**Radio-controlled tracked mini dumper with a tipping flatbed**

**Who and why**
- Landscapers, foresters and small builders move pallets, bags and timber over soft or steep ground where no truck can go. The operator should walk beside the machine, clear of a rollover.

**Load**
- Payload 800 kg, including a 1,200 × 800 mm pallet.
- Pallets and loose timber must stay on across a slope. Loading is from the side.
- Bed floor no higher than 800 mm. It tips to at least 55°.

**Ground**
- 5 km/h on the level.
- Laden, climbs and holds on 30%, and crosses 15%.
- Mean ground pressure, laden, at most 35 kPa. At least 130 mm clear between the tracks.

**Size and mass**
- At most 2.4 m long, 1.1 m wide and 1.5 m high, bed down.
- At most 900 kg empty. It travels lashed down on a trailer.

**Control and duty**
- Worked by radio from up to 50 m.
- It stops and holds by itself if the link is lost or its stop button is pressed.
- Four hours at full power without refuelling or charging. If it burns fuel, that is diesel from a 25 mm nozzle (ISO 9159).
- Mud, rain and daily washing. The raised bed must be securable for service.

**Business**
- 60 machines a year.
- Parts and labour under €15,000, for a list price near €25,000.
- The maker is a small plate and welding shop with two welders. Tooling budget: €3,000 for the whole machine, so no press tools or moulds.

**Design reasoning**

**What 1,700 kg asks of the tracks**

I size for the heaviest machine the brief allows: 900 kg plus 800 kg, or 16.7 kN. On 30% the slope takes 0.287 of that, and I allow 0.08 for rolling in mud. Together they make 6.1 kN, or 3.0 kN a track. The track bends round the sprocket at 149 mm, so each side needs 452 N m. Turning on the spot, on the level, is worse. With friction of 0.6 and 1,398 mm on the ground, the scrubbing moment is 16.7 × 0.6 × 1.398 / 4 = 3.5 kN m. Over a 620 mm gauge that is 5.6 kN a track, or 840 N m.

Ground pressure sets the track. Two belts 180 mm wide on 1,398 mm give 16.7 kN / 0.503 m² = 33 kPa. A 150 mm belt would give 40 kPa and miss the target.

I weigh three drives. Batteries for four hours at 10 kW mean 40 kWh, which neither the mass nor the €15,000 can carry. An engine with a gearbox and steering clutches is cheap, but every clutch and brake then needs its own radio-worked actuator. I choose a 10 kW diesel with a tandem variable pump, one closed circuit for each track, so that steering is only a matter of two pump strokes.

The final drives are bought whole. A 12.5 cm³ motor at 210 bar gives 42 N m, and through 26:1 at 87% that is 945 N m, against the 840 needed. Rolling in mud adds 99 and leaves nothing in hand, so there it must turn in curves. At half the pressure it gives 470, against 452 for the climb. The unit's spring brake is rated at 700 N m, and holding on 30% takes 357.

**Where the engine can go**

Under the bed the machine would be shorter. But the engine is about 540 mm tall, from its sump to the cap on its rocker cover. Above a floor at 161 mm, and under 79 mm of bed frame and deck, that puts the load floor at 780 mm with no gap anywhere. So the engine stands behind the bed, and the bed tips forward, away from it. The price is length: 2,175 mm. The deck comes down to 700 mm, and the space below it takes two 18 litre tanks with the tip cylinder between them.

The chassis is a box 400 mm wide, which leaves 20 mm to each track. Its sides and the track frames are 4.76 mm S355, because the track and bed loads pass through them. The floor, tanks and housing frame are S235. Most of the structure is laser-cut and folded, or sawn from tube, as the tooling budget demands. That asks for inside radii that the brake's tools give and for holes kept away from folds. Where the outrigger can't keep them away, they are drilled after folding. The deck's stake holes come within 3.5 mm of a bend, but have enough play to be pulled a little out of round.

The idler is the exception. Turned from solid, each would start as a 44 kg slug to leave about 9 kg. A sand-casting pattern saves that, so it is ductile iron; the pattern is still to be priced. Rollers and sprockets are C45 with induction-hardened treads and teeth.

**Keeping the track on**

Going forward, with the sprocket in front, the idler takes twice the track's pull: 2 × 945 / 0.149 = 12.7 kN. If the recoil spring gave way at that, the track would go slack at the sprocket. So the spring is fitted at 13.5 kN, 6% more, which the spring's tolerance can use up, so each pack's force has to be measured. It recoils 35 mm over a stone, which frees 70 mm of track, less than one 72 mm pitch. A grease cylinder in line sets the tension, reached through an oval cover in the frame. The spring pack is wound down on its tie rod at the bench, so nobody has to compress a spring inside the frame.

**One cylinder under the bed**

The load's centre lies 416 mm behind the hinge, so the payload needs 3.3 kN m and the bed itself about 0.65 more. A pair of cylinders would take the tanks' room and cost twice as much. One 50/30 cylinder in the centre plane has a 435 mm arm at lift-off, so it needs 9 kN, or 46 bar. The relief stands at 160 bar, which leaves plenty for a load piled against the headboard. The 400 mm stroke ends at 61.9°.

At relief, 31.4 kN pushes on the third rib, 21 kN of it square to the deck. Each lug puts 10.5 kN on the rib 130 mm from a rail's middle, and the 4.76 mm wall sees about 160 MPa. With the outer ribs' 2.3 mm wall it would be about 260, past the yield of S235. So the three middle ribs are heavy and the outer ones light.

Fixed sides would hold the load but block side loading. Four stakes lift out instead. They leave 841 mm between them for the 800 mm pallet, and the deck is 1,332 mm long to the headboard.

Alone, the stakes hold only timber that reaches across the 802 mm from one to the next; shorter logs would roll out between them. So two aluminium boards a side drop over the stakes, one on the other, 1,318 mm long and together 606 mm high. Each is folded from 3 mm sheet, with a lip above and below that the stakes pass through, and weighs 4.6 kg. On a 15% slope 800 kg pushes sideways with 1.2 kN. Spread over a single board, that puts about 22 MPa in its wall. The stakes stand 24 mm above the boards, so that a jolt doesn't throw them off.

The bed rests on four rubber buffers. Their folded beam also ties the chassis sides together, and unbolts to let the tanks out.

A burst valve in the cylinder's base port holds the bed if a hose fails. For service a loose prop drops over the rod and holds the bed at about 41°.

**Oil, fuel and wires**

The drive hoses run inside the chassis between the tanks, held in grommets. The cylinder's hoses loop freely behind the hinge. They are compact hose, because ordinary hose needs about twice the bend radius. Leads to the hood cross along its hinge axis, so opening it only twists them.

On a 30% climb the fuel neck lies about 130 mm below the level of a full tank, so its cap must seal. Left loose, it would spill diesel beside the hot engine. So a non-return flap is pushed into the filler hose's tail at the tank, once the tank is welded and washed out. It narrows the tail's bore from 27 mm to 24, so filling is to be tested.

The 12 V supply feeds a fuse and relay board in a sealed box. The stop button has two contacts, each with its own relay in series. Either one, or a lost link, cuts the fuel solenoid, the pump coils and the brake valve, and the spring brakes close.

**Putting it together**

Chassis, track frames, bed, tanks and housing frame are welded and painted first. Drive rings are bored before welding and held round on a thick plug. Only the bed's hinge bores in the chassis are reamed in line after welding. Then come the spring packs, idlers, rollers, drives and tracks. Tanks and cylinder go in while the chassis is open from above, and the engine with its pumps is lowered as one unit. The housing frame follows over it, with shims to take up what two weldments differ in width. The bed is pinned on, and panels, hood, stakes and side boards come last. Later, the hood opens on a gas strut, and each tank has a bolted hatch for cleaning.

**Against the brief**

- Payload 800 kg: to be tested. The cylinder and the rib it pushes on carry it by the sums above.
- Pallet: met, 1,332 × 841 mm clear, or 810 mm between the boards. Across 15% two stakes hold it: its 1.2 kN, even at their tops, puts about 92 MPa in each, of S355's 355. Loose timber, short pieces too, lies against the boards, up to 606 mm above the deck; to be tested with short logs. Side loading is open with the boards and stakes out.
- Deck height: met, 700 mm of the 800 allowed. Tipping: met, 61.9° for the 55° asked.
- Size: met, 2,175 × 958 × 1,330 mm over bed cheeks and stakes, within 2,400 × 1,100 × 1,500.
- Empty mass: 769 kg is the design figure, but a piece-by-piece estimate comes nearer 830. Both are under 900 with the side boards but leave out the front skids; to be weighed with them.
- Ground pressure: met, 33 kPa at the mass limit, under 35. Clearance: met, 147 mm under the belly guard, over 130.
- Speed: 89 rpm × 13 teeth × 72 mm is 5.0 km/h on the level. That takes 29 of the 32 l/min that each pump displaces, which leaves little for leakage, so it is to be tested. On a laden 30% climb, with about three quarters of the engine's 10 kW reaching the tracks, it drops to roughly 4.4.
- Climbing and holding on 30%: met on torque, driving straight; grip and steering on the slope are to be tested. A spot turn there would ask about 1,260 N m of one drive, over its 945, so it must steer in wide curves, whose radius has to be worked out.
- Crossing 15%: if the centre of mass lies at 0.9 m, the weight shifts 135 mm of the 310 to the track's middle. To be tested with a tall load.
- Radio: the receiver is rated for 100 m; 50 m on site is to be tested. Stop and lost link: the circuit provides for both; to be tested.
- Four hours: at about 3.2 l/h, 13 of the 18 litres; to be tested. The filler takes the 25 mm nozzle in a 27 mm bore: met.
- Mud and washing: face seals, lip seals and a sealed box; to be tested.
- Trailer and service: four lashing eyes and the prop serve them; the eyes' strength is to be tested.
- Cost and tooling: not costed. Cut and folded plate, bought drives, the single cylinder and one cast part serve them. Parts, labour and tooling have to be priced before release, and the welding hours added up to show whether two welders can build 60 a year.

I accept none of the weak spots left. At full tip, the centre of a load that sticks to the deck lies at least 77 mm ahead of the first roller, and further the taller the load, so that needs a stability test, downhill too. It can pitch the machine onto its nose, and so far nothing stops it: that need is missed. The chassis needs fold-down front skids, on which it can still back out from under a load, and the bed must stay down until they are locked. Their reach and strength, the room to fold them beside the tracks, and the switches that keep the bed down have still to be worked out; the model that follows doesn't have them. The bed has no position sensor; the operator judges it by eye. That stays open: a switch that slows the tracks while the bed is up has still to be added.

The machine isn't released until the skids have held a tall, stuck load tipped downhill, the flap lets the tank fill freely and keeps a full one from running out on a 30% climb with the cap loose, and the boards hold short logs on a 15% cross slope.

design.py (build123d, millimetres) builds the pieces and their assembly, and ends with product, the parts list, where each made piece names the folder of its shop programs. Its other words: bodies: what moves as one, the first standing still; joins: how the copies of a body hold; joints: a tree, each at 0 in the pose drawn; stops: copies that meet at the end of a range; loops: pins that close a linkage; couples: gears, screws, belts and cables; rolls: how it runs on the floor; springs: their two ends; cables: drawn only; order: each copy with the way it comes from, and how far; show: about six seconds of the product at work; along: threaded on before the wire is fixed; carries: the load of its use; yearly: how many are made in a year; spec: the ratings, loads, sizes and flows of such a product; drives: what moves each axis; tools: tool points with their payload. Part 1 of 5:

FILE: design.py
"""Radio-controlled tracked mini dumper, 800 kg, with a tipping flatbed.

x runs rearward from the bed's front edge, y to the machine's right, z up from the ground.
Upright plates are drawn in side view, with their outlines as (x, z, corner radius).
"""
import functools
from math import acos, asin, atan2, cos, degrees, dist, hypot, radians, sin, sqrt, tan

from build123d import *


LEFT, RIGHT = SIDES = (-1, 1)  # the right side mirrors the left

# Stock plate, and the inside radius that the brake gives it
T2, T3, T5, T6, T10, T13, T16, T19 = 1.9, 3.04, 4.76, 6.35, 9.53, 12.7, 15.88, 19.05
BEND_RADIUS = {T2: 2.5, T3: 4, T5: 6.5, T6: 8}
CLEAR = {3: 3.2, 4: 4.5, 6: 6.6, 8: 9, 10: 11, 14: 14.5, 20: 21}  # holes that screws pass through
CLINCH_HOLE, CLINCH_HEIGHT = 8.7, 4  # for an M6 self-clinching nut
ACROSS_FLATS = {6: 10, 8: 13, 10: 16, 14: 21, 20: 30}
NUT_HEIGHT, LOCK_NUT_HEIGHT = {6: 5.2, 8: 6.8, 10: 8.4, 14: 12.8, 20: 18}, {6: 7, 8: 9.2, 10: 11.4, 14: 17}
WASHER = {4: (4.3, 9, 0.8), 6: (6.4, 12, 1.6), 8: (8.4, 16, 1.6), 14: (15, 44, 3)}  # bore, outside, thickness

# Rubber tracks 180 x 72
TRACK_Y, TRACK_WIDTH, TRACK_LINKS = 310, 180, 58
CARCASS, CORD, EDGE, FLAT_WIDTH = 28, 20, 12, 120  # thickness, depth of the cords, taper of the edges, width of the roller path
LUG_HEIGHT, LUG_FOOT, LUG_TOP, LUG_SLANT, LUG_GAP = 20, 54, 22, 18, 12  # two rows of straight, slanted lugs
HORN_HEIGHT, HORN_INNER, HORN_OUTER, HORN_FOOT, HORN_TOP = 22, 13, 28, 28, 14
TRACK_HOLE = (40, 24)  # for a sprocket tooth
SAG_RADIUS = 30000  # the upper run hangs by 10
TRACK_DEPTH = CARCASS + LUG_HEIGHT

# Sprockets and final drives
SPROCKET = (231, 325)
TEETH, ROOT_R, TIP_R, TOOTH_FOOT, TOOTH_TOP = 13, 129, 154, 32, 12
CORE_ANGLE = 177  # a core of the track lies in the tooth gap at this angle
HUB_PILOT, HUB_CIRCLE, HUB_FLANGE, HUB_COVER, HUB_END = 160, 184, 202, 146, 42  # the horns pass 6 clear of the flange
DRIVE_PILOT, DRIVE_CIRCLE, DRIVE_FLANGE, DRIVE_FLANGE_T, DRIVE_SCREWS = 140, 166, 190, 13.5, 8
DRIVE_RING_D, DRIVE_RING_BORE, DRIVE_BACK, DRIVE_ELBOW, DRIVE_RATIO = 214, DRIVE_PILOT + 0.2, -165, (30, -179), 26
DRIVE_PORTS = ((48, 12), (16, 19), (-16, 19), (-48, 12))  # height and hose: drain, A, B, brake
SPINDLE, HUB_BEARING, HUB_BEARING_W, HUB_BEARINGS = 90, 125, 16, (-26, -8)

# Rollers on two ball bearings 6205 and idlers on two roller bearings NJ 205, all 25 x 52 x 15, with circlips DIN 472 and lip seals
ROLLER_R, ROLLER_FIRST, ROLLER_STEP, ROLLERS = 62, 404, 333, 4
ROLLER_HALF, ROLLER_DISH, ROLLER_DISH_R, WAIST_R, WAIST_HALF, WAIST_FILLET = 59, 3, 48, 33, 31, 2  # the waist clears the track's horns
ROLLER_Z = TRACK_DEPTH + ROLLER_R
IDLER_R, IDLER_RIM, IDLER_RIM_HALF, IDLER_WEB_HALF, IDLER_HUB_R, IDLER_HALF = 142, 118, 11, 7, 40, 44
IDLER = (1802, TRACK_DEPTH + IDLER_R)
BEARING_BORE, BEARING_D, BEARING_W = 25, 52, 15
WHEEL_SEAT, SHAFT_SEAT = BEARING_D - 0.02, BEARING_BORE - 0.015  # N7 and g6: the outer ring turns under the load, so it is the tight one
SHOULDER_BORE, SHAFT_D = 44, 31.75
CLIP_GROOVE, CLIP_GROOVE_W, CLIP_T, SEAL_W, SEAL_AT, SEAT_DEPTH = 55, 2.15, 2, 7, 18, 26
ROLLER_SHOULDER, IDLER_SHOULDER = ROLLER_HALF - ROLLER_DISH - SEAT_DEPTH, IDLER_HALF - SEAT_DEPTH
STUB, STUB_LENGTH, STUB_RELIEF = 14, 26, 11
STUB_PLAIN, STUB_THREAD = 4.5, 7.7  # plain in the frame's wall, relieved under the washer
ROLLER_XS = [ROLLER_FIRST + k * ROLLER_STEP for k in range(ROLLERS)]

# Track frames
FRAME_HALF, FRAME_RISE, FRAME_TILT, FRAME_BEND = 68, 85, 3, 10  # the top lies FRAME_RISE over the tensioner's axis
FRAME_INSIDE = FRAME_HALF - T5
FRAME_FRONT, FRAME_REAR, FRAME_BOTTOM = 400, 1837, 92
FRAME_KEEL = [(FRAME_REAR, 127, 8), (1620, FRAME_BOTTOM, 100), (385, FRAME_BOTTOM), (310, 152)]
FRAME_NOSE = [(262, 186, 5), (298, 212, 10), (FRAME_FRONT, 212, 10)]
IDLER_SLOT, DRIVE_HEAD_R = (240, 32), 122
MUD_WINDOW, MUD_WINDOW_DROP = (240, 120, 40), 95  # in the inner plate, over the first and the last gap between the rollers
FRONT_WEB, REAR_WEB, WEB_RELIEF, WEB_SLOT = (-1369, -82), (-429, -30), 12, 48  # along the tensioner's axis, and the lower edge
OVAL_AT, OVAL_ENDS, OVAL_SCREWS, OVAL_LAP, OVAL_LAND = (1254, 225), ((-64, 28), (50, 41)), (-81, 80), 5, 13
EYES, EYE_HEIGHT, EYE_OUT, EYE_BAR = ((547, 202), (1625, 205)), 96, 32, 12
SKID_X, SKID_LENGTH = 1000, 220

# Tensioners, measured along their axis from the idler
YOKE_HEIGHT, YOKE_PLAY, YOKE_REACH, YOKE_TAIL, YOKE_SCREW_Z, YOKE_SEAT = 50, 0.5, 165, 30, 14, 20
YOKE_THREAD, YOKE_HOLE, IDLER_SPIGOT = 18, 22, YOKE_SEAT - 0.04
YOKE_HALF = FRAME_INSIDE - 2 * YOKE_PLAY
YOKE_INSIDE = YOKE_HALF - T16
GUIDE_BAR, GUIDE_LENGTH = 12.7, 230
PLUNGER_BORE, PLUNGER_LENGTH, PLUNGER_INSIDE, PLUNGER_THREAD, PLUNGER_LEAD = 35, 325, 75, 20, (1.5, 4)
PLUNGER_D, PLUNGER_END = PLUNGER_BORE - 0.12, -YOKE_REACH - T19 - PLUNGER_LENGTH  # its chrome leaves 0.07 of play
ADJUSTER_D, ADJUSTER_BASE, ADJUSTER_RELIEF, TAKE_UP = 57.15, 42, 36, 30  # grease let out sets the idler 30 forward; pumped in, at 70 bar, it takes up 20 of wear
ADJUSTER_LENGTH, ADJUSTER_PORT, FILL_THREAD = ADJUSTER_BASE + TAKE_UP + PLUNGER_INSIDE, ADJUSTER_BASE + 6, 10
SEAL_GROOVE, PLUNGER_NOSE, WIPER = (25, 8), (28, 12), (45, 7)  # for a U-cup 25 x 35 x 7, the nose that it is stretched over, and a cased wiper 35 x 45 x 7
TIE, TIE_LENGTH, TIE_INSIDE, TIE_THREAD, TIE_CORE = 20, 600, 22, 26, 17.5
# Going forward the idler takes twice the track's pull, 12.7 kN at the drive's peak; the spring gives 13.5 kN fitted and 21.7 kN, 630 MPa, at its stop.
# The recoil frees less than one pitch of track, so that it can't jump a tooth.
SPRING_D, SPRING_WIRE, SPRING_COILS, SPRING_FITTED, SPRING_FREE, RECOIL = 110, 22, 15, 465, 523, 35
SEAT_AT = PLUNGER_END - TAKE_UP - ADJUSTER_BASE
SPRING_AT = SEAT_AT - T13 - SPRING_FITTED
ABUTMENT_AT, ABUTMENT_SPAN, ABUTMENT_SLOT, SEAT_SCREWS = SPRING_AT - 2 * T13, (-60, 62), 40, ((-44, 0), (44, 0))
SLEEVE_D, SLEEVE_WALL, SLEEVE_LENGTH = 63.5, 3, SPRING_FITTED - RECOIL

# Chassis
CHASSIS_Y = 200  # the tracks run 20 clear of the sides
CHASSIS_INSIDE = CHASSIS_Y - T5
SPACER_D, SPACER_WALL, SPACER_LENGTH = 215.9, 6.35, TRACK_Y - FRAME_HALF - CHASSIS_Y
HINGE, HINGE_R = (250, 565), 33
HINGE_TUBE, HINGE_TUBE_AT = (50.8, 50.8, 4.76), (351, 566)
CROSS_TUBE, CROSS_TUBES, TUBE_PROUD = (76.2, 76.2, 4.76), ((390, 215), (1420, 215)), 5
BELLY = [(1790, 150), (2018, 298), (2165, 343), (2165, 474)]
GUARD_X, GUARD_Z, GUARD_LIP, GUARD_SCREWS = (568, 1163), (522, 617), 25, ((610, 540), (1125, 540))
REST_X, REST_NOTCH = 1032, ((64, 572), (126, 617))  # widths and heights of the notch at the buffer
REST_XS = (REST_X, 1115)  # a second buffer stands behind each guard
BEAM_X, BEAM_WIDTH, BEAM_LIP, BEAM_GAP = sum(REST_XS) / 2, 168, 35, 8  # the gap at its ends clears the pads' welds
LEDGE_X, LEDGE_Z, SIDE_HOLES = (572, 1160), (490, 504), [(x, z) for x in (1016, 1080) for z in (452, 480)]
CHASSIS_OUTLINE = [
    (330, 150, 40), BELLY[0], BELLY[1], (*BELLY[2], 5), BELLY[3], (2070, 474, 10), (2000, 410, 20), (1530, 436, 20), (1505, 535, 8), (1480, 535, 20), (1320, 462, 20),
    (1160, 462, 10), (1160, 600, 10), (1085, 600), (1064, 572), (1000, 572), (979, 600), (572, 600, 10), (572, 462, 10),
    (475, 462, 20), (430, 517), (351, 608, 5), (316, 573, 10), (HINGE[0], 573), (HINGE[0] - HINGE_R, HINGE[1]), (HINGE[0] - HINGE_R, 545, 10),
    (169, 492, 20), (100, 395, 30), (100, 255, 30)]
FLOOR_Z = 158
FLOOR_LINE = [(176, 488), (108, 392), (108, 260), (332, FLOOR_Z), (1786, FLOOR_Z)]
FLOOR_TOP = FLOOR_Z + T3
MOTOR_WINDOW, BAR_WIDTH, BELLY_BARS = 200, 40, ((0, 60), (1, 95))  # each bar: the run of the belly, and the way along it
PAD_WIDTH, PAD_REACH, MOUNT_Y = 60, 68, 156
MOUNT_D, MOUNT_H, MOUNT_PLATE, MOUNT_STUD = 50, 30, 2.5, 28
PROP_SIZE, PROP_HOLE, PROP_TAB = (300, 52, 44), 39, (40, 12)  # length, depth, width; from its back to its pin; the tab's width and edge
PROP_AT = (840, CHASSIS_Y + T3 + 0.5 + PROP_HOLE, 520)  # stowed outside the right guard, where it is reached with the bed down
CLEVIS_D, CLEVIS_LENGTH, CLEVIS_HOLE, CLEVIS_HOLE_AT, R_CLIP_WIRE, R_CLIP_LENGTH = 10, 60, 3.2, 55.5, 2.5, 45
STRIP_OUTLINE, STRIP_TOP, STRIP_LIP = [(1954, 335), (1331, 350), (1331, 452)], ((1383, 463), (1954, 426)), 52
STRIP_SCREWS = ((1382, 441), (1660, 364), (1925, 350))

# Flatbed
DECK_Z, DECK_HALF, DECK_END, DECK_EDGE, DECK_LIP = 700, 476, 1378, 60, 45
DECK_UNDER = DECK_Z - T3
HEADBOARD_X, HEADBOARD_TOP, HEADBOARD_LIP, LIFT_SLOT = 1332, 1280, 50, (745, 45, 66)
CHEEK_OUTLINE = [
    (1170, DECK_Z), (HEADBOARD_X, DECK_Z, 3), (HEADBOARD_X, HEADBOARD_TOP, 5), (1384, HEADBOARD_TOP, 5), (1396, 1200, 400), (1402, 1020, 2500),
    (1392, 856, 1000), (1372, 700, 75), (1466, 664, 18), (1466, 577, 20), (1204, 579, 3), (1170, 639)]
CHEEK_SLOT = ((1413, 630), 84, 15, -57)  # middle, length, width, angle
RAIL, RIB = (38.1, 76.2, 3), (38.1, 50.8, 2.3)  # rectangular tube: width, height, wall
MIDDLE_RIB = (*RIB[:2], 4.76)  # heavier between the rails, where the cylinder pushes
RAIL_Y, RAIL_X, RIB_END = 152, (10, 1374), 466
RAIL_UNDER, RIB_UNDER = DECK_UNDER - RAIL[1], DECK_UNDER - RIB[1]
POST_TOP = 1265
STAKE_XS, STAKE_Y, STAKE_TOP, STAKE_D, STAKE_WALL, CAP_H = (282, 1084), 441, 1330, 41.275, 4, 6
CAP_RIBS = (-4, -8, -12)
SOCKET_D, SOCKET_BORE, SOCKET_DRAIN, SOCKET_LENGTH, SOCKET_DEPTH = 53, 42, 33, 57, 52
SOCKET_MOUTH, SOCKET_LAND, LOCK_DEPTH, LOCK_HOLE = 49, 12, 25, 9  # a wing screw enters a hole in each stake, on its neutral axis
BOARD_X, BOARD_Y, BOARD_EDGE, BOARD_HEIGHT, BOARD_HOLE = (8, 1326), 405, 472, 303, 45  # two a side, one on the other; the stakes stand 24 above them
RIB_XS = (STAKE_XS[0] + (SOCKET_D + RIB[0]) / 2, sum(STAKE_XS) / 2, STAKE_XS[1] - (SOCKET_D + RIB[0]) / 2, 1335)  # each socket lies against a rib
LUG_OUTLINE = [(196, 685, 5), (196, 541, 20), (262, 530, 20), (285, 550), (350, 621), (350, RIB_UNDER), (RIB_XS[0] - RIB[0] / 2, RIB_UNDER), (RIB_XS[0] - RIB[0] / 2, 685)]
LUG_Y = RAIL_Y + RAIL[0] / 2
FOOT_LENGTH, FOOT_BEVEL = 63, 35

# Pins, bushes and keepers
PIN_HOLE, PIN_D, PIN_GRIP, PIN_TAIL, PIN_GROOVE, PIN_GROOVE_W = 25, 24.75, 57, 11, 19, 5  # the play lets the pin through lugs that are welded in a jig
GREASE_BORE, GREASE_CROSS, GREASE_AT, NIPPLE, NIPPLE_DEPTH = 7, 3, 26, 8, 8
BUSH_D, BUSH_FIT, BUSH_BORE, BUSH_FLANGE_D = 32, 0.08, 25.05, 44  # the bore closes to 25 as the bush is pressed in
END_PLAY, EAR_GAP, EYE_PLAY = 1, 2, 0.5  # the bushes' flanges guide the bed between the chassis sides
BUSH_FLANGE = CHASSIS_INSIDE - END_PLAY - LUG_Y - T19
EAR_Y = LUG_Y - EAR_GAP - T13
KEEPER_SIZE, KEEPER_HOLES = (56, 28), ((-16, -25), (16, -25))

# Tip cylinder 50/30 x 400
RAM_FOOT, RAM_HEAD = (500, 205), (955, 612)
RAM_BORE, RAM_ROD, RAM_TUBE, RAM_CLOSED, RAM_STROKE, RAM_EYE, RAM_EYE_W = 50, 30, 60, 605, 400, 50, 30
RAM_NECK, RAM_BASE, RAM_PISTON, RAM_FRONT = 29, 22, 40, 564
RAM_GLAND_AT = RAM_NECK + RAM_BASE + RAM_PISTON + RAM_STROKE
RAM_PORTS, RAM_PORT_Z, G38 = (55, RAM_GLAND_AT), 40, 16.7
RAM_LUG_Y, RAM_LUG_R = RAM_EYE_W / 2 + EYE_PLAY, 27
RAM_DRAWN = dist(RAM_FOOT, RAM_HEAD) - RAM_CLOSED
ELBOW_RISE, ELBOW_REACH = 16, 30

# Oil and fuel tank, 18 litres each, and the distributor
TANK_X, TANK_Y, TANK_WIDTH, TANK_TOP, TANK_FOOT, TANK_SCREW_Y = (572, 1160), 135, 110, 500, 24, 36
TANK_BASE = FLOOR_TOP + T10
TANK_PORTS, LID_PORT_X, DRAIN_X, DRAIN_HOLE = (215, 465), 750, 1060, 56
BAFFLE_X, BAFFLE_HEIGHT, BAFFLE_NOTCH, RETURN_PIPE = 1000, 250, 25, (41.275, 2, 240)  # the pipe: diameter, wall, length
# Oil filler and fuel pick-up stand near mid-length, where the level changes least on a slope.
HATCH_X, HATCH_OPENING, HATCH_COVER, HATCH_PORTS, GASKET_T, GASKET_GAP = 890, (120, 64), (160, 100), (-30, 30), 2, 1.6
HATCH_SCREWS = [(x, y) for x in (-70, 0, 70) for y in (-41, 0, 41) if x or y]
G34, BOSS_D, BOSS_SPIGOT, BOSS_H, PICK_UP_LENGTH, PICK_UP_OUTLET = 26.44, 44, 36, 14, 332, (32, 18)
NECK_D, NECK_THREAD, NECK_BORE, NECK_SPIGOT, NECK_H, NECK_THREAD_L = 53, 48, 40, 46, 38, 16
TAIL_D, TAIL_BEAD, TAIL_BORE, TAIL_LENGTH, TAIL_COLLAR = 32, 34, 27, 32, 6  # for the filler hose, 32 bore
FLAP_BORE, FLAP_D, FLAP_LENGTH, FLAP_OPEN = 24, 25.8, 14, 30  # the non-return flap in the tank's hose tail, and the angle at which it is drawn
FUEL_NECK_AT, FUEL_NECK_TILT = (1720, 332, 667), 35  # in the open bay on the right, 200 above the tank
NECK_FLANGE, NECK_WALL_AT, NECK_FOOT = (76, 78), 50, (60, 340, 455)  # its bracket: the flange; the wall behind the neck; the foot's width, bottom and top
VALVE_AT, VALVE_SIZE, SHELF_SIZE, VALVE_SCREWS = (475, -131, 420), (96, 106, 60), (100, 122), ((0, -40), (0, 40))
VALVE_PORTS, VALVE_UNION = {"P": (30, 32), "T": (30, -8), "A": (-30, -8), "B": (-30, 32)}, 24
HOSE_Y, GUIDE_XS, GROMMET_HOLE, GROMMET_D, GROMMET_BORE = 60, (680, 880), 26, 31, 20  # the drive hoses run between the tanks
CLIP_XS, CLIP_Z = (705, 890, 1075), 526
CLIP_CABLE, CLIP_WIDTH, CLIP_BAND, CLIP_LEGS, CLIP_HOLE, CLIP_REACH, CLIP_END = 7, 10, 1.2, 2.6, 4.4, 11.5, 16.5

# Engine and pumps, measured from the flywheel housing's face on the crankshaft
ENGINE_AT = (1565, 0, 520)
BELL_D, BELL_BORE, BELL_CIRCLE, BELL_SCREWS, BLOCK_HALF = 300, 260, 280, 8, 105
BELL_SPIGOT = BELL_BORE - 0.1
FLYWHEEL_AT, COUPLING_CIRCLE, COUPLING_SCREWS, COUPLING_T = 35, 170, 6, 10
ENGINE_FOOT_X, FOOT_WIDTH, FOOT_Z, FOOT_TOP, FOOT_REACH = 278, 80, -105, -5, 183
PUMP_FOOT_X, PUMP_FOOT_INNER, PUMP_FOOT_TOP = -52, 113, 70  # the power unit's centre of mass lies midway between the feet
FOOT_SCREWS = [(x, z) for x in (-25, 25) for z in (-62, -22)]
SAE_PILOT, SAE_BOLTS, SPLINE, SPLINE_TEETH, PUMP_FLANGE_T = 82.55, 106.4, 15.9, 9, 14  # SAE A two-bolt flange, 9-tooth spline
PUMP_LENGTH, PUMP_PORT_X, PUMP_PORT_Y, PUMP_PORT_Z = 255, {LEFT: -205, RIGHT: -100}, 80, (42, 15, -15, -42)
GEAR_PUMP_LENGTH, GEAR_PUMP_SCREWS = 78, ((-30, 30), (30, -30))
GEAR_PILOT, GEAR_POCKET, GEAR_SHAFT, TANG, TANG_LENGTH = 32, 15, 12, 5, 10  # the through-drive
EXHAUST_AT, EXHAUST_SCREWS, SILENCER_AT, TAIL_PIPE = (210, 140, 295), (-32, 32), (270, 400), 38
LOOM_PLUG, GLOW_PLUGS = ((46, 72), (-45, 25), (165, 200)), ((150, 270), 78, 322)
COOLER_AT, COOLER_SIZE, COOLER_MOUNT_X, COOLER_STAY_Y = (2070, 0, 500), (60, 400, 480), 55, 90
FAN_Z, FAN_D, FAN_SCREWS = 250, 330, [(y, z) for y in (-130, 130) for z in (-130, 130)]

# Engine housing
HOUSING_Y, HOUSING_FRONT, LENGTH, HOUSING_TOP = 378, 1410, 2175, 1008
HOUSING_INSIDE = HOUSING_Y - T5
FRAME_SEAT, SHIM_SIZE = HOUSING_INSIDE - T2, (26, 12, 30)  # shims of 1 to 4 take up what the two weldments differ in width
SKIRT = [(1935, 352), (2140, 416), (LENGTH, 476)]
SIDE_FRAME_OUTLINE = [
    (HOUSING_FRONT, 484, 4), (1503, 484, 4), (1503, 515), (1490, 530), (1490, 975, 8), (1632, 975), (1650, 950), (2045, 950), (2105, 900), (2130, 800),
    (2130, 495, 10), (1915, 495), (1900, 420, 20), (*SKIRT[0], 10), (*SKIRT[1], 10), SKIRT[2], (LENGTH - 5, HOUSING_TOP), (LENGTH - 5, 1050, 6),
    (2141, 1050, 6), (2141, HOUSING_TOP, 4), (1445, HOUSING_TOP, 4), (1445, 1050, 6), (HOUSING_FRONT, 1050, 6)]
OUTRIGGER_X, OUTRIGGER_Z, OUTRIGGER_SCREWS = (1436, 1503), (464, 514), ((1452, 496), (1487, 496))
POST_PLATE = ((HOUSING_FRONT, 1503), (484, 508))
OUTRIGGER_BEND, FRAME_HOLE = 11, 10  # the holes are for M8, with room for the two weldments to differ
WING_RUN, WING_NOTCH, WING_LIP = (0, 208), (24, 60), 58  # behind the skirt; the notch clears the mud strip
WING_SCREWS = ((1943, 385), (2020, 424), (2100, 449))
TAB_SCREWS, EARTH_SCREW = [(1458, z) for z in (780, 800, 820)], (1460, 702)  # in the left front post
TAB_OUTLINE, TAB_EYE = [(1446, 770, 3), (1546, 770, 3), (1546, 796, 3), (1470, 796, 3), (1470, 829, 3), (1446, 829, 3)], (1532, 783)
BRIDGE_XS, BRIDGE_WIDTH, BRIDGE_LIP, BRIDGE_HOLE = (1600, COOLER_AT[0]), 110, 30, 60
LEAD_Y = -200  # the hood's leads run over both bridges to its hinge
BULKHEAD_BOTTOM, BULKHEAD_LIP, BULKHEAD_ARCH = 484, 40, [(272, 484), (272, 572), (217, 595), (150, 650)]  # wide enough for the filler hose
PANEL_TOP, PANEL_BOTTOM = 979, 476
PANEL_OUTLINE = [
    (1624, PANEL_TOP, 4), (1624, 867, 15), (1832, 725, 10), (1832, 551, 20), (1920, PANEL_BOTTOM, 20), (LENGTH, PANEL_BOTTOM, 5), (LENGTH, 848, 3),
    (2135, 848, 5), (2118, 915, 150), (2078, PANEL_TOP, 35)]
PANEL_SCREWS, PANEL_REAR_SCREWS, POST_SCREWS = ((1671, 966), (1993, 966)), ((2157, 782), (2157, 500)), ((2157, 904), (2157, 865))
VENT_WIDTH, VENT_PITCH = 7, 19
PANEL_VENTS = (13, 888, (1709, 28.8), (2095, 0))  # count, height of the first, and each end's x and step
HOOD_VENTS = (7, 1177, (1430, 28.2), (1899, 19.2))
WINGED_AT, WINGED_SIZE, WINGED_SPAN = (2066, 541), (45, 85), 124
HOOD_TOP, HOOD_BOTTOM, HOOD_FRONT, HOOD_SLOPE = 1240, 1011, 1407, ((2064, 1240), (LENGTH, 1088))
HOOD_SCREW, HOOD_HINGE = (1428, 1035), (2157, 1035)  # the hood opens about its rear screws
HOOD_INSIDE, HOOD_LIP, HOOD_LIP_HALF, HOOD_PADS = HOUSING_Y + CLINCH_HEIGHT, 38, 365, ((1430, -300), (1430, 300))
HOOD_BUSH_D, HOOD_BUSH_BORE, HOOD_BUSH_FLANGE, HOOD_PLAY = 9, 6.2, 15, 0.25
HANDLE_SCREWS, HANDLE_D, HANDLE_OUT = ((1500, 1035), (1620, 1035)), 12, 40  # on the right side
# Gas strut 8/18 x 250, rod down. It lifts with 40 N m against the open hood's 30, and with 52 against the shut hood's 70
STRUT_Y, STRUT_LUG, STRUT_OPEN, STRUT_STROKE, STRUT_BODY, STRUT_EYE, STRUT_SHOULDER = -260, (48, 24, 11), 585, 250, 292, (16, 10, 20), 12
STRUT_FOOT, STRUT_HEAD = (1622, HOUSING_TOP + STRUT_LUG[1]), (1925, HOOD_TOP - T2 - STRUT_LUG[1])
GRILLE, GRILLE_SLOT, REAR_LIP = (22, 540), 185, 32

# Electrics on the bulkhead, as (y, z)
BATTERY, BATTERY_AT = (175, 207, 190), (258, 610)  # case L1
TRAY_LIP, TRAY_PLAY, TRAY_SCREWS, CLAMP_SCREWS, CLAMP_WIDTH, CLAMP_REACH = 22, 0.5, (-70, 70), (-16, 16), 56, 110
CLAMP_SCREW_RISE, CLAMP_BACK, CLAMP_SLOT = 28, 42, 6  # over the battery; the slots let the clamp be pressed down on it
TRAY_SCREW_Z = BATTERY_AT[1] + BATTERY[2] + CLAMP_SCREW_RISE
BATTERY_X = HOUSING_FRONT + 2 * T3 + TRAY_PLAY
ISOLATOR_AT, ISOLATOR_SCREWS = (290, 908), (-42, 42)
GLOW_AT, GLOW_SIZE, GLOW_SCREWS = (290, 966), (36, 40, 40), (-28, 28)
FUSE_AT, FUSE_SIZE, FUSE_SCREWS = (108, 712), (36, 48, 34), (-28, 28)
BOX_AT, BOX_SIZE, BOX_WALL, BOX_SCREWS = (60, 885), (184, 150, 52), 3, (-103, 103)
GLAND_THREADS, GLAND_Z = {**dict.fromkeys(range(-60, 37, 24), 16), 66: 20}, 24  # each gland's place and thread
LID_SCREWS = [(x, y) for x in (-84, 84) for y in (-67, 67)]
BOARD_SIZE, BOARD_T, BOARD_AT, BOARD_HOLES = (150, 100), 1.6, (0, 12, 10), [(x, y) for x in (-70, 70) for y in (-45, 45)]
PLUG_Y, PLUG_FRONT, TERMINAL_AT, TERMINAL_MOUTH = -36, 4, (55.5, -26), (2, -22.3, 8)  # the board's row of plugs, and its supply terminal
RECEIVER_AT, RECEIVER_SIZE, RECEIVER_SCREWS, RECEIVER_LEADS = (-155, 890), (130, 120, 55), (-76, 76), (-54, -40, -24, -8, 8, 24, 40, 54)
HORN_AT = (-305, 905)
BRACKET_AT, BRACKET_WIDTH, BRACKET_REACH, BRACKET_BACK, BRACKET_SCREWS = (-300, 830), 90, 172, 50, (-28, 28)
BRACKET_SCREW_Z, ACTUATOR_X, FUEL_FILTER_X, UNIT_SCREWS = BRACKET_AT[1] + 32, 62, 130, (-22, 22)
SWITCH_HOLE, STOP_Y, KEY_Y, AERIAL_AT, AERIAL_HOLE = 22.3, -90, 60, (2010, 200), 16.5  # on the hood's slope and top


# ---------------------------------------------------------------- features and places

def aim(point, way, across=None):
    """A place at the point, with its z along the way."""
    return Plane(point, x_dir=across, z_dir=way).location


def upright(side, inner, thickness):
    """The place of a plate drawn in side view, whose inner face is so far from the centre plane."""
    return Plane.XZ.offset(inner if side == LEFT else -inner - thickness).location


def on_side(side, y, point):
    """The place of a screw that comes in from that side and bears at y."""
    return aim((point[0], side * y, point[1]), (0, side, 0), (1, 0, 0))


def on_bulkhead(at, across=0, out=0):
    """A place on the bulkhead's rear face, with x to the right, y up and z rearward."""
    return Plane.YZ.offset(HOUSING_FRONT + T3 + out).location * Pos(at[0] + across, at[1])


def along(start, end, way=0):
    """The plane on a run of the side view, so far from its start: x along the run, z to its upper side."""
    run = Vector(end[0] - start[0], 0, end[1] - start[1]).normalized()
    return Plane(Vector(start[0], 0, start[1]) + run * way, x_dir=run, z_dir=(-run.Z, 0, run.X))


def ring_of(diameter, count, start=0):
    return [(diameter / 2 * cos(radians(start + 360 * k / count)), diameter / 2 * sin(radians(start + 360 * k / count))) for k in range(count)]


def outline(corners):
    """A face through corners (x, y) or (x, y, radius)."""
    with BuildSketch() as face:
        Polygon(*[corner[:2] for corner in corners], align=None)
        for corner in corners:
            if len(corner) > 2:
                fillet(face.vertices().sort_by_distance(corner[:2])[0], corner[2])
    return face.sketch


def plate(corners, thickness, plane=Plane.XY, mode=Mode.ADD):
    extrude(plane * outline(corners), thickness, dir=plane.z_dir, mode=mode)


def box_corners(x0, x1, y0, y1, *radius):
    return [(x0, y0, *radius), (x1, y0, *radius), (x1, y1, *radius), (x0, y1, *radius)]


def holes(points, diameter, depth, plane=Plane.XY):
    """Holes from the plane along its normal."""
    with BuildSketch() as circles:
        with Locations(*points):
            Circle(diameter / 2)
    extrude(plane * circles.sketch, depth, dir=plane.z_dir, mode=Mode.SUBTRACT)


def turned(profile, mode=Mode.ADD):
    """A body round z from its half section (r, z)."""
    revolve(Plane.XZ * outline(profile), Axis.Z, mode=mode)


def both_ends(half):
    """The half section of a piece that is the same above and below z = 0."""
    return half + [(r, -z, *rest) for r, z, *rest in reversed(half)]


def barrel(diameter, start, end, edge=0, mode=Mode.ADD):
    way = Vector(end) - Vector(start)
    body = Solid.make_cylinder(diameter / 2, way.length, Plane(start, z_dir=way))
    add(body.chamfer(edge, None, body.edges().filter_by(GeomType.CIRCLE)) if edge else body, mode=mode)


def block(x, y, z, radius=0, mode=Mode.ADD):
    body = Solid.make_box(x[1] - x[0], y[1] - y[0], z[1] - z[0], Plane((x[0], y[0], z[0])))
    add(body.fillet(radius, body.edges()) if radius else body, mode=mode)


def hexagon(flats, height, plane=Plane.XY, mode=Mode.ADD):
    with BuildSketch() as section:
        RegularPolygon(flats / 2, 6, major_radius=False)
    extrude(plane * section.sketch, height, mode=mode)


def union_nut(hose, start, end):
    """A hose's union on a bought unit: a nipple with a swivel nut at its end."""
    barrel(hose, start, end)
    hexagon(hose + 3, 11, Plane(end, z_dir=Vector(start) - Vector(end)).offset(2))


def setback(thickness, angle=90, radius=None):
    """From the outside corner of a fold to where the sheet starts to bend."""
    return ((radius or BEND_RADIUS[thickness]) + thickness) * tan(radians(abs(angle) / 2))


def fold(sheet, start, end, angle, thickness, length=0, radius=None):
    """Bends the sheet that lies on a plane up (or down) along its edge from start to end, and adds a flange of that flat length.

    The flange grows to the left of the edge. Returns its plane: x along the edge from start, y away from the bend.
    """
    radius, width = radius or BEND_RADIUS[thickness], dist(start, end)
    edge = sheet.location * Pos(*start) * Rot(0, 0, degrees(atan2(end[1] - start[1], end[0] - start[0])))
    centre = thickness + radius if angle > 0 else -radius
    section = edge * Rot(90, 0, 0) * outline(box_corners(0, width, 0, thickness))
    revolve(section, Axis((0, 0, centre), (1 if angle > 0 else -1, 0, 0)).located(edge), abs(angle))
    flange = Plane(edge * Pos(0, 0, centre) * Rot(angle, 0, 0) * Pos(0, 0, -centre))
    if length:
        plate(box_corners(0, width, 0, length), thickness, flange)
    return flange


def folded_strip(line, half_width, thickness):
    """A strip across the machine that bends at each corner of a line of the side view, which is its underside."""
    heads = [degrees(atan2(b[1] - a[1], b[0] - a[0])) for a, b in zip(line, line[1:])]
    turns = [0, *[b - a for a, b in zip(heads, heads[1:])], 0]
    backs = [setback(thickness if turn > 0 else 0, turn, BEND_RADIUS[thickness]) for turn in turns]
    flats = [dist(a, b) - p - q for a, b, p, q in zip(line, line[1:], backs, backs[1:])]
    run = Plane(along(*line[:2]).location * Pos(0, half_width) * Rot(0, 0, -90))
    plate(box_corners(0, 2 * half_width, 0, flats[0]), thickness, run)
    for angle, before, flat in zip(turns[1:], flats, flats[1:]):
        run = fold(run, (0, before), (2 * half_width, before), angle, thickness, flat)


def tube(size, length):
    """Rectangular tube along z."""
    width, height, wall = size
    with BuildPart() as part:
        with BuildSketch():
            RectangleRounded(width, height, 2 * wall)
            RectangleRounded(width - 2 * wall, height - 2 * wall, wall, mode=Mode.SUBTRACT)
        extrude(amount=length)
    return part.part


def mirrored(left):
    with BuildPart() as part:
        mirror(left, about=Plane.XZ)
    return part.part


def vents(count, top, front, rear):
    with BuildSketch() as slots:
        for k in range(count):
            x0, x1 = front[0] + k * front[1], rear[0] + k * rear[1]
            with Locations(((x0 + x1) / 2, top - k * VENT_PITCH)):
                SlotOverall(x1 - x0, VENT_WIDTH)
    return slots.sketch


def polar(centre, radius, angle):
    return centre[0] + radius * cos(radians(angle)), centre[1] + radius * sin(radians(angle))


def heading(start, end):
    return degrees(atan2(end[1] - start[1], end[0] - start[0]))


def tangent(first, first_r, second, second_r):
    """The angle at which a band that runs clockwise leaves the first wheel and meets the second."""
    return heading(first, second) + degrees(acos((first_r - second_r) / dist(first, second)))


def tensioner(side):
    """The idler's centre, with x rearward along the tensioner's axis."""
    return Pos(IDLER[0], side * TRACK_Y, IDLER[1]) * Rot(0, FRAME_TILT, 0)


def frame_top(x, below=0):
    return x, IDLER[1] + (FRAME_RISE - below) / cos(radians(FRAME_TILT)) + (IDLER[0] - x) * tan(radians(FRAME_TILT))


def sag_centre():
    """The centre of the arc in which the track's upper run hangs."""
    near, far, span = SAG_RADIUS + ROOT_R + CORD, SAG_RADIUS + IDLER_R + CORD, dist(SPROCKET, IDLER)
    return polar(SPROCKET, near, heading(SPROCKET, IDLER) + degrees(acos((near ** 2 + span ** 2 - far ** 2) / (2 * near * span))))


def track_underside(x):
    centre = sag_centre()
    return centre[1] - sqrt((SAG_RADIUS + CORD) ** 2 - (x - centre[0]) ** 2)


# ---------------------------------------------------------------- tracks, sprockets and final drives

def track_path():
    """The line of the track's cords in side view, clockwise."""
    roller, sag = (ROLLER_FIRST, ROLLER_Z), sag_centre()
    drive_r, idler_r, roller_r = ROOT_R + CORD, IDLER_R + CORD, ROLLER_R + CORD
    leave, meet, climb = heading(SPROCKET, sag), heading(IDLER, sag), tangent(roller, roller_r, SPROCKET, drive_r)

    def wrap(centre, radius, start, end):
        return ThreePointArc(*[polar(centre, radius, angle) for angle in (start, (start + end) / 2, end)])

    with BuildLine() as path:
        wrap(sag, SAG_RADIUS, leave + 180, meet + 180)
        wrap(IDLER, idler_r, meet, -90)
        Line(polar(IDLER, idler_r, -90), polar(roller, roller_r, -90))
        wrap(roller, roller_r, 270, climb)
        Line(polar(roller, roller_r, climb), polar(SPROCKET, drive_r, climb))
        wrap(SPROCKET, drive_r, climb, leave)
    return path.wire()


def tapered(foot, foot_z, top, top_z):
    return Solid.make_loft([Wire.make_polygon([(*corner, z) for corner in corners]) for corners, z in ((foot, foot_z), (top, top_z))], ruled=True)


def make_track():
    """Endless rubber track, drawn in side view about its centre plane."""
    path, half = track_path(), TRACK_WIDTH / 2
    first = path.param_at_point(polar(SPROCKET, ROOT_R + CORD, CORE_ANGLE))

    def station(link):  # x along the track, y across it, z outward from the roller path
        share = (first + link / TRACK_LINKS) % 1
        point, way = path.position_at(share), path.tangent_at(share)
        return Plane(point, x_dir=way, z_dir=(-way.Y, way.X, 0)).offset(-CORD)

    def lug(row, length, inner, outer):
        return [(shift + end * length / 2, row * y) for y, shift, end in
                ((inner, -LUG_SLANT / 2, -1), (inner, -LUG_SLANT / 2, 1), (outer, LUG_SLANT / 2, 1), (outer, LUG_SLANT / 2, -1))]

    section = [(-FLAT_WIDTH / 2, 0), (FLAT_WIDTH / 2, 0), (half, EDGE), (half, CARCASS), (-half, CARCASS), (-half, EDGE)]
    lugs = [tapered(lug(row, LUG_FOOT, LUG_GAP + 2, half - 0.5), CARCASS - 8, lug(row, LUG_TOP, LUG_GAP + 6, half - 4), TRACK_DEPTH) for row in SIDES]
    horns = [tapered(box_corners(-HORN_FOOT / 2, HORN_FOOT / 2, row * HORN_INNER, row * HORN_OUTER), 3,
                     box_corners(-HORN_TOP / 2, HORN_TOP / 2, row * (HORN_INNER + 3), row * (HORN_OUTER - 2)), -HORN_HEIGHT) for row in SIDES]
    hole = Solid.make_box(*TRACK_HOLE, CARCASS + 12, Plane((-TRACK_HOLE[0] / 2, -TRACK_HOLE[1] / 2, -8)))
    with BuildPart() as part:
        sweep(station(0).location * Plane.YZ.location * outline(section), path)
        add([station(link) * boss for link in range(TRACK_LINKS) for boss in lugs + horns])
        add([station(link + 0.5) * hole for link in range(TRACK_LINKS)], mode=Mode.SUBTRACT)
        block((0, LENGTH), (-TRACK_DEPTH, 0), (-TRACK_WIDTH, TRACK_WIDTH), mode=Mode.SUBTRACT)  # the ground flattens the lugs
    return part.part


def make_sprocket():
    tooth = [(ROOT_R - 8, -TOOTH_FOOT / 2 - 2), (ROOT_R + 12, -TOOTH_FOOT / 2 + 3, 30), (TIP_R, -TOOTH_TOP / 2, 4),
             (TIP_R, TOOTH_TOP / 2, 4), (ROOT_R + 12, TOOTH_FOOT / 2 - 3, 30), (ROOT_R - 8, TOOTH_FOOT / 2 + 2)]
    with BuildPart() as part:
        with BuildSketch() as wheel:
            Circle(ROOT_R)
            with PolarLocations(0, TEETH, CORE_ANGLE + 180 / TEETH):
                add(outline(tooth))
            fillet([v for v in wheel.vertices() if abs(hypot(v.X, v.Y) - ROOT_R) < 0.01 and abs((heading((0, 0), (v.X, v.Y)) - CORE_ANGLE) % (360 / TEETH) - 180 / TEETH) < 8], 3)
            Circle(HUB_PILOT / 2, mode=Mode.SUBTRACT)
        extrude(amount=T19)
        chamfer([e for e in part.edges().filter_by(GeomType.CIRCLE).group_by(Axis.Z)[0] if abs(e.radius - HUB_PILOT / 2) < 0.01], 1)
        holes(ring_of(HUB_CIRCLE, DRIVE_SCREWS), CLEAR[10], T19)
    return part.part


# The final drive is drawn about the sprocket's centre, with z outward.
DRIVE_SEAT = -FRAME_INSIDE + T13
HUB_SEAT = -T19 / 2
HUB_FLANGE_T = 16


def make_drive_case():
    """Piston motor's case with its flange, ports and the spindle that carries the hub."""
    face = DRIVE_SEAT + DRIVE_FLANGE_T
    with BuildPart() as part:
        turned([(0, DRIVE_BACK), (62, DRIVE_BACK), (67, DRIVE_BACK + 5), (67, DRIVE_SEAT - 16), (DRIVE_PILOT / 2 - 0.03, DRIVE_SEAT - 13),
                (DRIVE_PILOT / 2 - 0.03, DRIVE_SEAT), (DRIVE_FLANGE / 2, DRIVE_SEAT), (DRIVE_FLANGE / 2, face), (50, face), (50, HUB_BEARINGS[0]),
                (SPINDLE / 2, HUB_BEARINGS[0]), (SPINDLE / 2, 12), (30, 12), (30, 0), (10.05, 0), (10.05, -52), (50, -52), (50, -76), (38, -76), (38, -142),
                (10.05, -142), (10.05, -155), (0, -155)])
        holes(ring_of(DRIVE_CIRCLE, DRIVE_SCREWS, 22.5), 10, DRIVE_FLANGE_T, Plane.XY.offset(DRIVE_SEAT))
        x, z = DRIVE_ELBOW
        block((-16, x - 20), (-58, 58), (z - 13, DRIVE_BACK + 3), 3)
        for y, hose in DRIVE_PORTS:
            union_nut(hose, (x - 20, y, z), (x, y, z))
    return part.part


def make_drive_rotor():
    """Cylinder block with its nine pistons, shaft and sun wheel."""
    with BuildPart() as part:
        turned([(0, -154.5), (10, -154.5), (10, -141.5), (34, -141.5), (34, -100), (10, -100), (10, -72), (20, -72), (20, -56), (10, -56), (10, 14), (9, 14), (9, 33), (0, 33)])
        for x, y in ring_of(48, 9):
            barrel(12, (x, y, -100), (x, y, -86 + x / 4))
    return part.part


def make_drive_brake():
    """Spring-applied disc pack round the motor's shaft."""
    with BuildPart() as part:
        turned([(20.2, -76), (50, -76), (50, -52), (20.2, -52)])
        for z in (-71, -67, -63, -59):
            turned(box_corners(20.2, 46, z, z + 0.5), Mode.SUBTRACT)
    return part.part


def make_drive_planets():
    """The planetary stage, on a carrier that is fast in the spindle and holds the bearings."""
    with BuildPart() as part:
        turned([(12, 0), (30, 0), (30, 12), (SPINDLE / 2, 12), (SPINDLE / 2, HUB_BEARINGS[1] + HUB_BEARING_W), (52, HUB_BEARINGS[1] + HUB_BEARING_W), (52, 16), (12, 16)])
        for x, y in ring_of(74, 3):
            barrel(55, (x, y, 16.5), (x, y, 32), 1)
            barrel(16, (x, y, 16), (x, y, 33))
    return part.part


def make_drive_hub():
    """Rotating hub with the ring gear, the sprocket's flange and the cover."""
    start = DRIVE_SEAT + DRIVE_FLANGE_T + 1
    with BuildPart() as part:
        turned([(72, start), (88, start), (88, HUB_SEAT - HUB_FLANGE_T), (HUB_FLANGE / 2, HUB_SEAT - HUB_FLANGE_T), (HUB_FLANGE / 2, HUB_SEAT),
                (HUB_PILOT / 2 - 0.03, HUB_SEAT), (HUB_PILOT / 2 - 0.03, HUB_END - 8), (HUB_PILOT / 2 - 2, HUB_END - 6), (HUB_COVER / 2 + 1, HUB_END - 6),
                (HUB_COVER / 2, HUB_END, 2), (HUB_COVER / 2 - 5, HUB_END), (HUB_COVER / 2 - 6, HUB_END - 1), (0, HUB_END - 1), (0, 34), (65, 34), (65, 10),
                (HUB_BEARING / 2, 10), (HUB_BEARING / 2, HUB_BEARINGS[1]), (59, HUB_BEARINGS[1]), (59, HUB_BEARINGS[0] + HUB_BEARING_W),
                (HUB_BEARING / 2, HUB_BEARINGS[0] + HUB_BEARING_W), (HUB_BEARING / 2, HUB_BEARINGS[0]), (72, HUB_BEARINGS[0])])
        holes(ring_of(HUB_CIRCLE, DRIVE_SCREWS), 10, HUB_FLANGE_T, Plane.XY.offset(HUB_SEAT - HUB_FLANGE_T))
    return part.part


def make_drive_cone():
    """Inner ring and rollers of a taper roller bearing."""
    with BuildPart() as part:
        turned([(SPINDLE / 2, 0), (58, 0), (54, HUB_BEARING_W), (SPINDLE / 2, HUB_BEARING_W)])
    return part.part


def make_drive_cup():
    with BuildPart() as part:
        turned([(58.05, 0), (HUB_BEARING / 2, 0), (HUB_BEARING / 2, HUB_BEARING_W), (54.05, HUB_BEARING_W)])
    return part.part


def make_drive_seal():
    """Metal face seal between the case's flange and the hub."""
    with BuildPart() as part:
        turned(box_corners(63, 71.9, DRIVE_SEAT + DRIVE_FLANGE_T, HUB_BEARINGS[0] - 0.1))
    return part.part


# ---------------------------------------------------------------- rollers, idlers and tensioners

def bearing_bore(shoulder):
    """One end of a wheel's bore, from its middle outward: shoulder, seat, circlip groove and the seal's lead-in."""
    seat, groove, end = WHEEL_SEAT / 2, shoulder + BEARING_W, shoulder + SEAT_DEPTH
    return [(SHOULDER_BORE / 2, shoulder), (seat, shoulder), (seat, groove), (CLIP_GROOVE / 2, groove), (CLIP_GROOVE / 2, groove + CLIP_GROOVE_W),
            (seat, groove + CLIP_GROOVE_W), (seat, end - 1), (seat + 0.6, end)]


def make_roller():
    face = ROLLER_HALF - ROLLER_DISH
    with BuildPart() as part:
        turned(both_ends(bearing_bore(ROLLER_SHOULDER) + [
            (ROLLER_DISH_R - ROLLER_DISH, face), (ROLLER_DISH_R, ROLLER_HALF), (ROLLER_R - 2, ROLLER_HALF), (ROLLER_R, ROLLER_HALF - 2),
            (ROLLER_R, WAIST_HALF), (WAIST_R, WAIST_HALF, WAIST_FILLET)]))
    return part.part


def make_roller_shaft():
    seat, end = SHAFT_SEAT / 2, FRAME_INSIDE + STUB_LENGTH
    relief = [(r / 2, FRAME_INSIDE + z) for r, z in ((STUB, STUB_PLAIN), (STUB_RELIEF, STUB_PLAIN), (STUB_RELIEF, STUB_THREAD), (STUB, STUB_THREAD))]
    with BuildPart() as part:
        turned(both_ends([(SHAFT_D / 2, ROLLER_SHOULDER), (seat, ROLLER_SHOULDER), (seat, FRAME_INSIDE - 1.5), (seat - 0.6, FRAME_INSIDE), (STUB / 2, FRAME_INSIDE),
                          *relief, (STUB / 2, end - 1.5), (STUB / 2 - 1.5, end), (0, end)]))
    return part.part


def idler_outside():
    """The cast wheel's faces from the hub outward, with their draft."""
    return [(IDLER_HUB_R - 1, IDLER_HALF), (IDLER_HUB_R + 1, IDLER_WEB_HALF, 8), (IDLER_RIM - 8, IDLER_WEB_HALF, 6), (IDLER_RIM, IDLER_RIM_HALF, 6)]


def make_idler():
    with BuildPart() as part:
        turned(both_ends(bearing_bore(IDLER_SHOULDER) + idler_outside() + [(IDLER_R - 2, IDLER_RIM_HALF), (IDLER_R, IDLER_RIM_HALF - 2)]))
    return part.part


def make_idler_shaft():
    seat, spigot, end = SHAFT_SEAT / 2, IDLER_SPIGOT / 2, YOKE_HALF - 0.5
    with BuildPart() as part:
        turned(both_ends([(SHAFT_D / 2, IDLER_SHOULDER), (seat, IDLER_SHOULDER), (seat, YOKE_INSIDE - 1.5), (seat - 0.6, YOKE_INSIDE), (spigot, YOKE_INSIDE),
                          (spigot, end - 1), (spigot - 1, end), (0, end)]))
    return part.part


def make_yoke_arm():
    with BuildPart() as part:
        plate([(-YOKE_REACH, -YOKE_HEIGHT / 2), (YOKE_TAIL, -YOKE_HEIGHT / 2, 12), (YOKE_TAIL, YOKE_HEIGHT / 2, 12), (-YOKE_REACH, YOKE_HEIGHT / 2)], T16)
        holes([(0, 0)], YOKE_SEAT, T16)
        for diameter, depth in ((8, YOKE_THREAD), (6.8, YOKE_HOLE)):
            holes([(y, T16 / 2) for y in (-YOKE_SCREW_Z, YOKE_SCREW_Z)], diameter, depth, Plane.YZ.offset(-YOKE_REACH))
    return part.part


YOKE_SCREWS = [(s * (YOKE_HALF - T16 / 2), z) for s in SIDES for z in (-YOKE_SCREW_Z, YOKE_SCREW_Z)]


def make_yoke_head():
    with BuildPart() as part:
        plate(box_corners(-YOKE_HALF, YOKE_HALF, -YOKE_HEIGHT / 2, YOKE_HEIGHT / 2, 2), T19)
        holes(YOKE_SCREWS, CLEAR[8], T19)
        holes([(0, 0)], CLEAR[10], T19)
    return part.part


def tapped_end(d, core, thread, hole):
    """The half section of a blind tapped hole in the face z = 0, from the drill's point outward."""
    return [(0, hole + 0.3 * core), (core / 2, hole), (core / 2, thread), (d / 2, thread), (d / 2, 0)]


PLUNGER_HEEL = PLUNGER_LENGTH - PLUNGER_NOSE[1] - SEAL_GROOVE[1]


def make_plunger():
    """Screwed to the yoke's head at z = 0; its far end carries the seal."""
    r, groove, nose, (bevel, lead) = PLUNGER_D / 2, SEAL_GROOVE[0] / 2, PLUNGER_NOSE[0] / 2, PLUNGER_LEAD
    lip = PLUNGER_HEEL + SEAL_GROOVE[1]
    with BuildPart() as part:
        turned([*tapped_end(10, 8.5, PLUNGER_THREAD, PLUNGER_THREAD + 4), (r - 0.5, 0), (r, 0.5), (r, PLUNGER_HEEL), (groove, PLUNGER_HEEL), (groove, lip), (nose, lip),
                (nose, PLUNGER_LENGTH - lead), (nose - bevel, PLUNGER_LENGTH), (0, PLUNGER_LENGTH)])
    return part.part

def make_adjuster_barrel():
    """Grease cylinder that sets the track's tension. The tie rod screws into its base at z = 0, and its valve faces the oval cover along x."""
    r, bore, mouth, (bevel, lead) = ADJUSTER_D / 2, PLUNGER_BORE / 2, ADJUSTER_LENGTH, PLUNGER_LEAD
    seat, floor = WIPER[0] / 2, mouth - WIPER[1]
    with BuildPart() as part:
        turned([*tapped_end(TIE, TIE_CORE, TIE_THREAD, TIE_THREAD + 4), (r, 0), (r, mouth), (seat + 0.6, mouth), (seat, mouth - 1), (seat, floor),
                (bore + bevel, floor), (bore, floor - lead), (bore, ADJUSTER_BASE), (0, ADJUSTER_BASE)])
        turned(box_corners(bore, ADJUSTER_RELIEF / 2, ADJUSTER_PORT - FILL_THREAD / 2 - 0.5, ADJUSTER_BASE + PLUNGER_NOSE[1]), Mode.SUBTRACT)  # keeps the port off the seal's path
        holes([(0, ADJUSTER_PORT)], FILL_THREAD, r, Plane.YZ)
    return part.part


def make_plunger_seal():
    """U-cup with its heel on z = 0, and its lips toward the grease."""
    lip, rim, height = SEAL_GROOVE[0] / 2, PLUNGER_BORE / 2, SEAL_GROOVE[1] - 1
    middle = (lip + rim) / 2
    with BuildPart() as part:
        turned([(lip + 0.3, 0), (rim - 0.3, 0), (rim, height - 1.2), (rim - 0.6, height), (middle + 1, height), (middle, height - 3), (middle - 1, height), (lip + 0.6, height), (lip, height - 1.2)])
    return part.part


def make_wiper():
    lip, rim, height = PLUNGER_D / 2, WIPER[0] / 2 + 0.1, WIPER[1]  # its case is sold 0.2 over the seat, to press in
    with BuildPart() as part:
        turned([(lip, 0), (lip + 1, 0), (lip + 2, 1), (lip + 2.5, 0), (rim, 0), (rim, height), (lip + 1, height)])
    return part.part


def make_fill_valve():
    """Takes a grease gun; undone by a turn, its nipple lets the grease out."""
    with BuildPart() as part:
        shank(FILL_THREAD, 10)
        hexagon(17, 10)
        hexagon(11, 5, Plane.XY.offset(10))
        nipple_head(15)
    return part.part


def make_recoil_spring():
    with BuildPart() as part:
        turned(box_corners(SPRING_D / 2 - SPRING_WIRE, SPRING_D / 2, 0, SPRING_FITTED))
    return part.part


def make_spring_seat():
    with BuildPart() as part:
        turned(box_corners(CLEAR[TIE] / 2, SPRING_D / 2, 0, T13))
    return part.part


def make_front_seat():
    """With the tie rod it holds the spring's preload, so that the pack is wound down on the bench and handled as one."""
    with BuildPart() as part:
        add(make_spring_seat())
        holes(SEAT_SCREWS, 8, T13)
    return part.part


def make_stop_sleeve():
    """Guides the spring, and ends the recoil before it goes solid."""
    with BuildPart() as part:
        turned(box_corners(SLEEVE_D / 2 - SLEEVE_WALL, SLEEVE_D / 2, 0, SLEEVE_LENGTH))
    return part.part


# ---------------------------------------------------------------- track frames

def roller_slots():
    with BuildSketch() as slots:
        with Locations(*[(x, ROLLER_Z - 20) for x in ROLLER_XS]):
            SlotCenterToCenter(40, CLEAR[STUB], rotation=90)
    return slots.sketch


def oval(inset=0):
    (x0, r0), (x1, r1) = OVAL_ENDS
    r0, r1 = r0 - inset, r1 - inset
    angle = tangent((x0, 0), r0, (x1, 0), r1)
    with BuildSketch() as face:
        for x, r in ((x0, r0), (x1, r1)):
            with Locations((x, 0)):
                Circle(r)
        Polygon(polar((x0, 0), r0, angle), polar((x0, 0), r0, -angle), polar((x1, 0), r1, -angle), polar((x1, 0), r1, angle), align=None)
    return face.sketch


@functools.cache
def make_left_track_frame():
    """Outer wall and sloping top, folded from one plate, about the track's centre plane."""
    wall, back = Plane.XZ.offset(FRAME_INSIDE), setback(T5, 90, FRAME_BEND)
    front, rear = frame_top(FRAME_FRONT, back), frame_top(FRAME_REAR, back)
    with BuildPart() as part:
        with BuildSketch(wall):
            add(outline([rear, *FRAME_KEEL, *FRAME_NOSE, front]))
            add(roller_slots(), mode=Mode.SUBTRACT)
            with Locations(OVAL_AT):
                add(oval(OVAL_LAP) & outline(box_corners(OVAL_SCREWS[0] + OVAL_LAND, OVAL_SCREWS[1] - OVAL_LAND, -50, 50)), mode=Mode.SUBTRACT)
        extrude(amount=T5)
        holes([(OVAL_AT[0] + x, OVAL_AT[1]) for x in OVAL_SCREWS], CLINCH_HOLE, T5, wall)
        top = fold(wall, front, rear, -90, T5, 2 * FRAME_HALF - back, FRAME_BEND)
        end, middle = dist(front, rear), FRAME_HALF - back
        plate(box_corners(end - IDLER_SLOT[0], end + 20, middle - IDLER_SLOT[1] / 2, middle + IDLER_SLOT[1] / 2, 10), T5, top, Mode.SUBTRACT)
    return part.part


def make_right_track_frame():
    return mirrored(make_left_track_frame())


def tube_windows():
    """Each cross tube lies on its window's sill, with 0.25 at the sides."""
    with BuildSketch() as windows:
        with Locations(*[(x, z + 0.25) for x, z in CROSS_TUBES]):
            RectangleRounded(CROSS_TUBE[0] + 0.5, CROSS_TUBE[1] + 0.5, 2 * CROSS_TUBE[2])
    return windows.sketch


def make_inner_plate():
    with BuildPart() as part:
        with BuildSketch():
            add(outline([frame_top(FRAME_REAR, T5), *FRAME_KEEL, (300, 235), SPROCKET, polar(SPROCKET, DRIVE_HEAD_R, 48), frame_top(FRAME_FRONT - 8, T5)]))
            with Locations(SPROCKET):
                Circle(DRIVE_HEAD_R)
                Circle(DRIVE_CIRCLE / 2 + 13, mode=Mode.SUBTRACT)
            with Locations(*[frame_top(x + ROLLER_STEP / 2, MUD_WINDOW_DROP) for x in ROLLER_XS[::2]]):
                RectangleRounded(*MUD_WINDOW, rotation=-FRAME_TILT, mode=Mode.SUBTRACT)
            add(roller_slots(), mode=Mode.SUBTRACT)
            add(tube_windows(), mode=Mode.SUBTRACT)
        extrude(amount=T5)
    return part.part


def make_drive_ring():
    """The machined seat of the final drive"""
    with BuildPart() as part:
        turned([(DRIVE_RING_BORE / 2, 0), (DRIVE_RING_D / 2, 0), (DRIVE_RING_D / 2, T13), (DRIVE_RING_BORE / 2 + 1, T13), (DRIVE_RING_BORE / 2, T13 - 1)])
        holes(ring_of(DRIVE_CIRCLE, DRIVE_SCREWS, 22.5), CLEAR[10], T13)
    return part.part


def make_guide_bar():
    with BuildPart() as part:
        Box(GUIDE_LENGTH, GUIDE_BAR, GUIDE_BAR)
    return part.part


def open_slot(width, bottom, thickness):
    """Cuts a slot from the origin out through the edge at y = bottom."""
    with BuildSketch() as slot:
        with Locations((0, bottom)):
            SlotCenterToCenter(-2 * bottom, width, rotation=90)
    extrude(slot.sketch, thickness, mode=Mode.SUBTRACT)


def make_abutment():
    """The spring pack is lifted into its slot from below."""
    with BuildPart() as part:
        plate(box_corners(-FRAME_INSIDE, FRAME_INSIDE, *ABUTMENT_SPAN), T13)
        open_slot(ABUTMENT_SLOT, ABUTMENT_SPAN[0], T13)
        holes(SEAT_SCREWS, CLEAR[8], T13)
    return part.part


def web(bottom):
    """Ties a track frame's walls and top together; its upper corners clear the bend and the seam."""
    top = FRAME_RISE - T5
    right = [(FRAME_INSIDE, bottom), (FRAME_INSIDE, top - WEB_RELIEF), (FRAME_INSIDE - WEB_RELIEF, top)]
    plate(right + [(-y, z) for y, z in reversed(right)], T5)


def make_front_web():
    with BuildPart() as part:
        web(FRONT_WEB[1])
    return part.part


def make_rear_web():
    with BuildPart() as part:
        web(REAR_WEB[1])
        open_slot(WEB_SLOT, REAR_WEB[1], T5)
    return part.part


def make_drive_spacer():
    """Ties the head of a track frame to the chassis side, round the final drive's motor."""
    with BuildPart() as part:
        turned(box_corners(SPACER_D / 2 - SPACER_WALL, SPACER_D / 2, 0, SPACER_LENGTH))
    return part.part
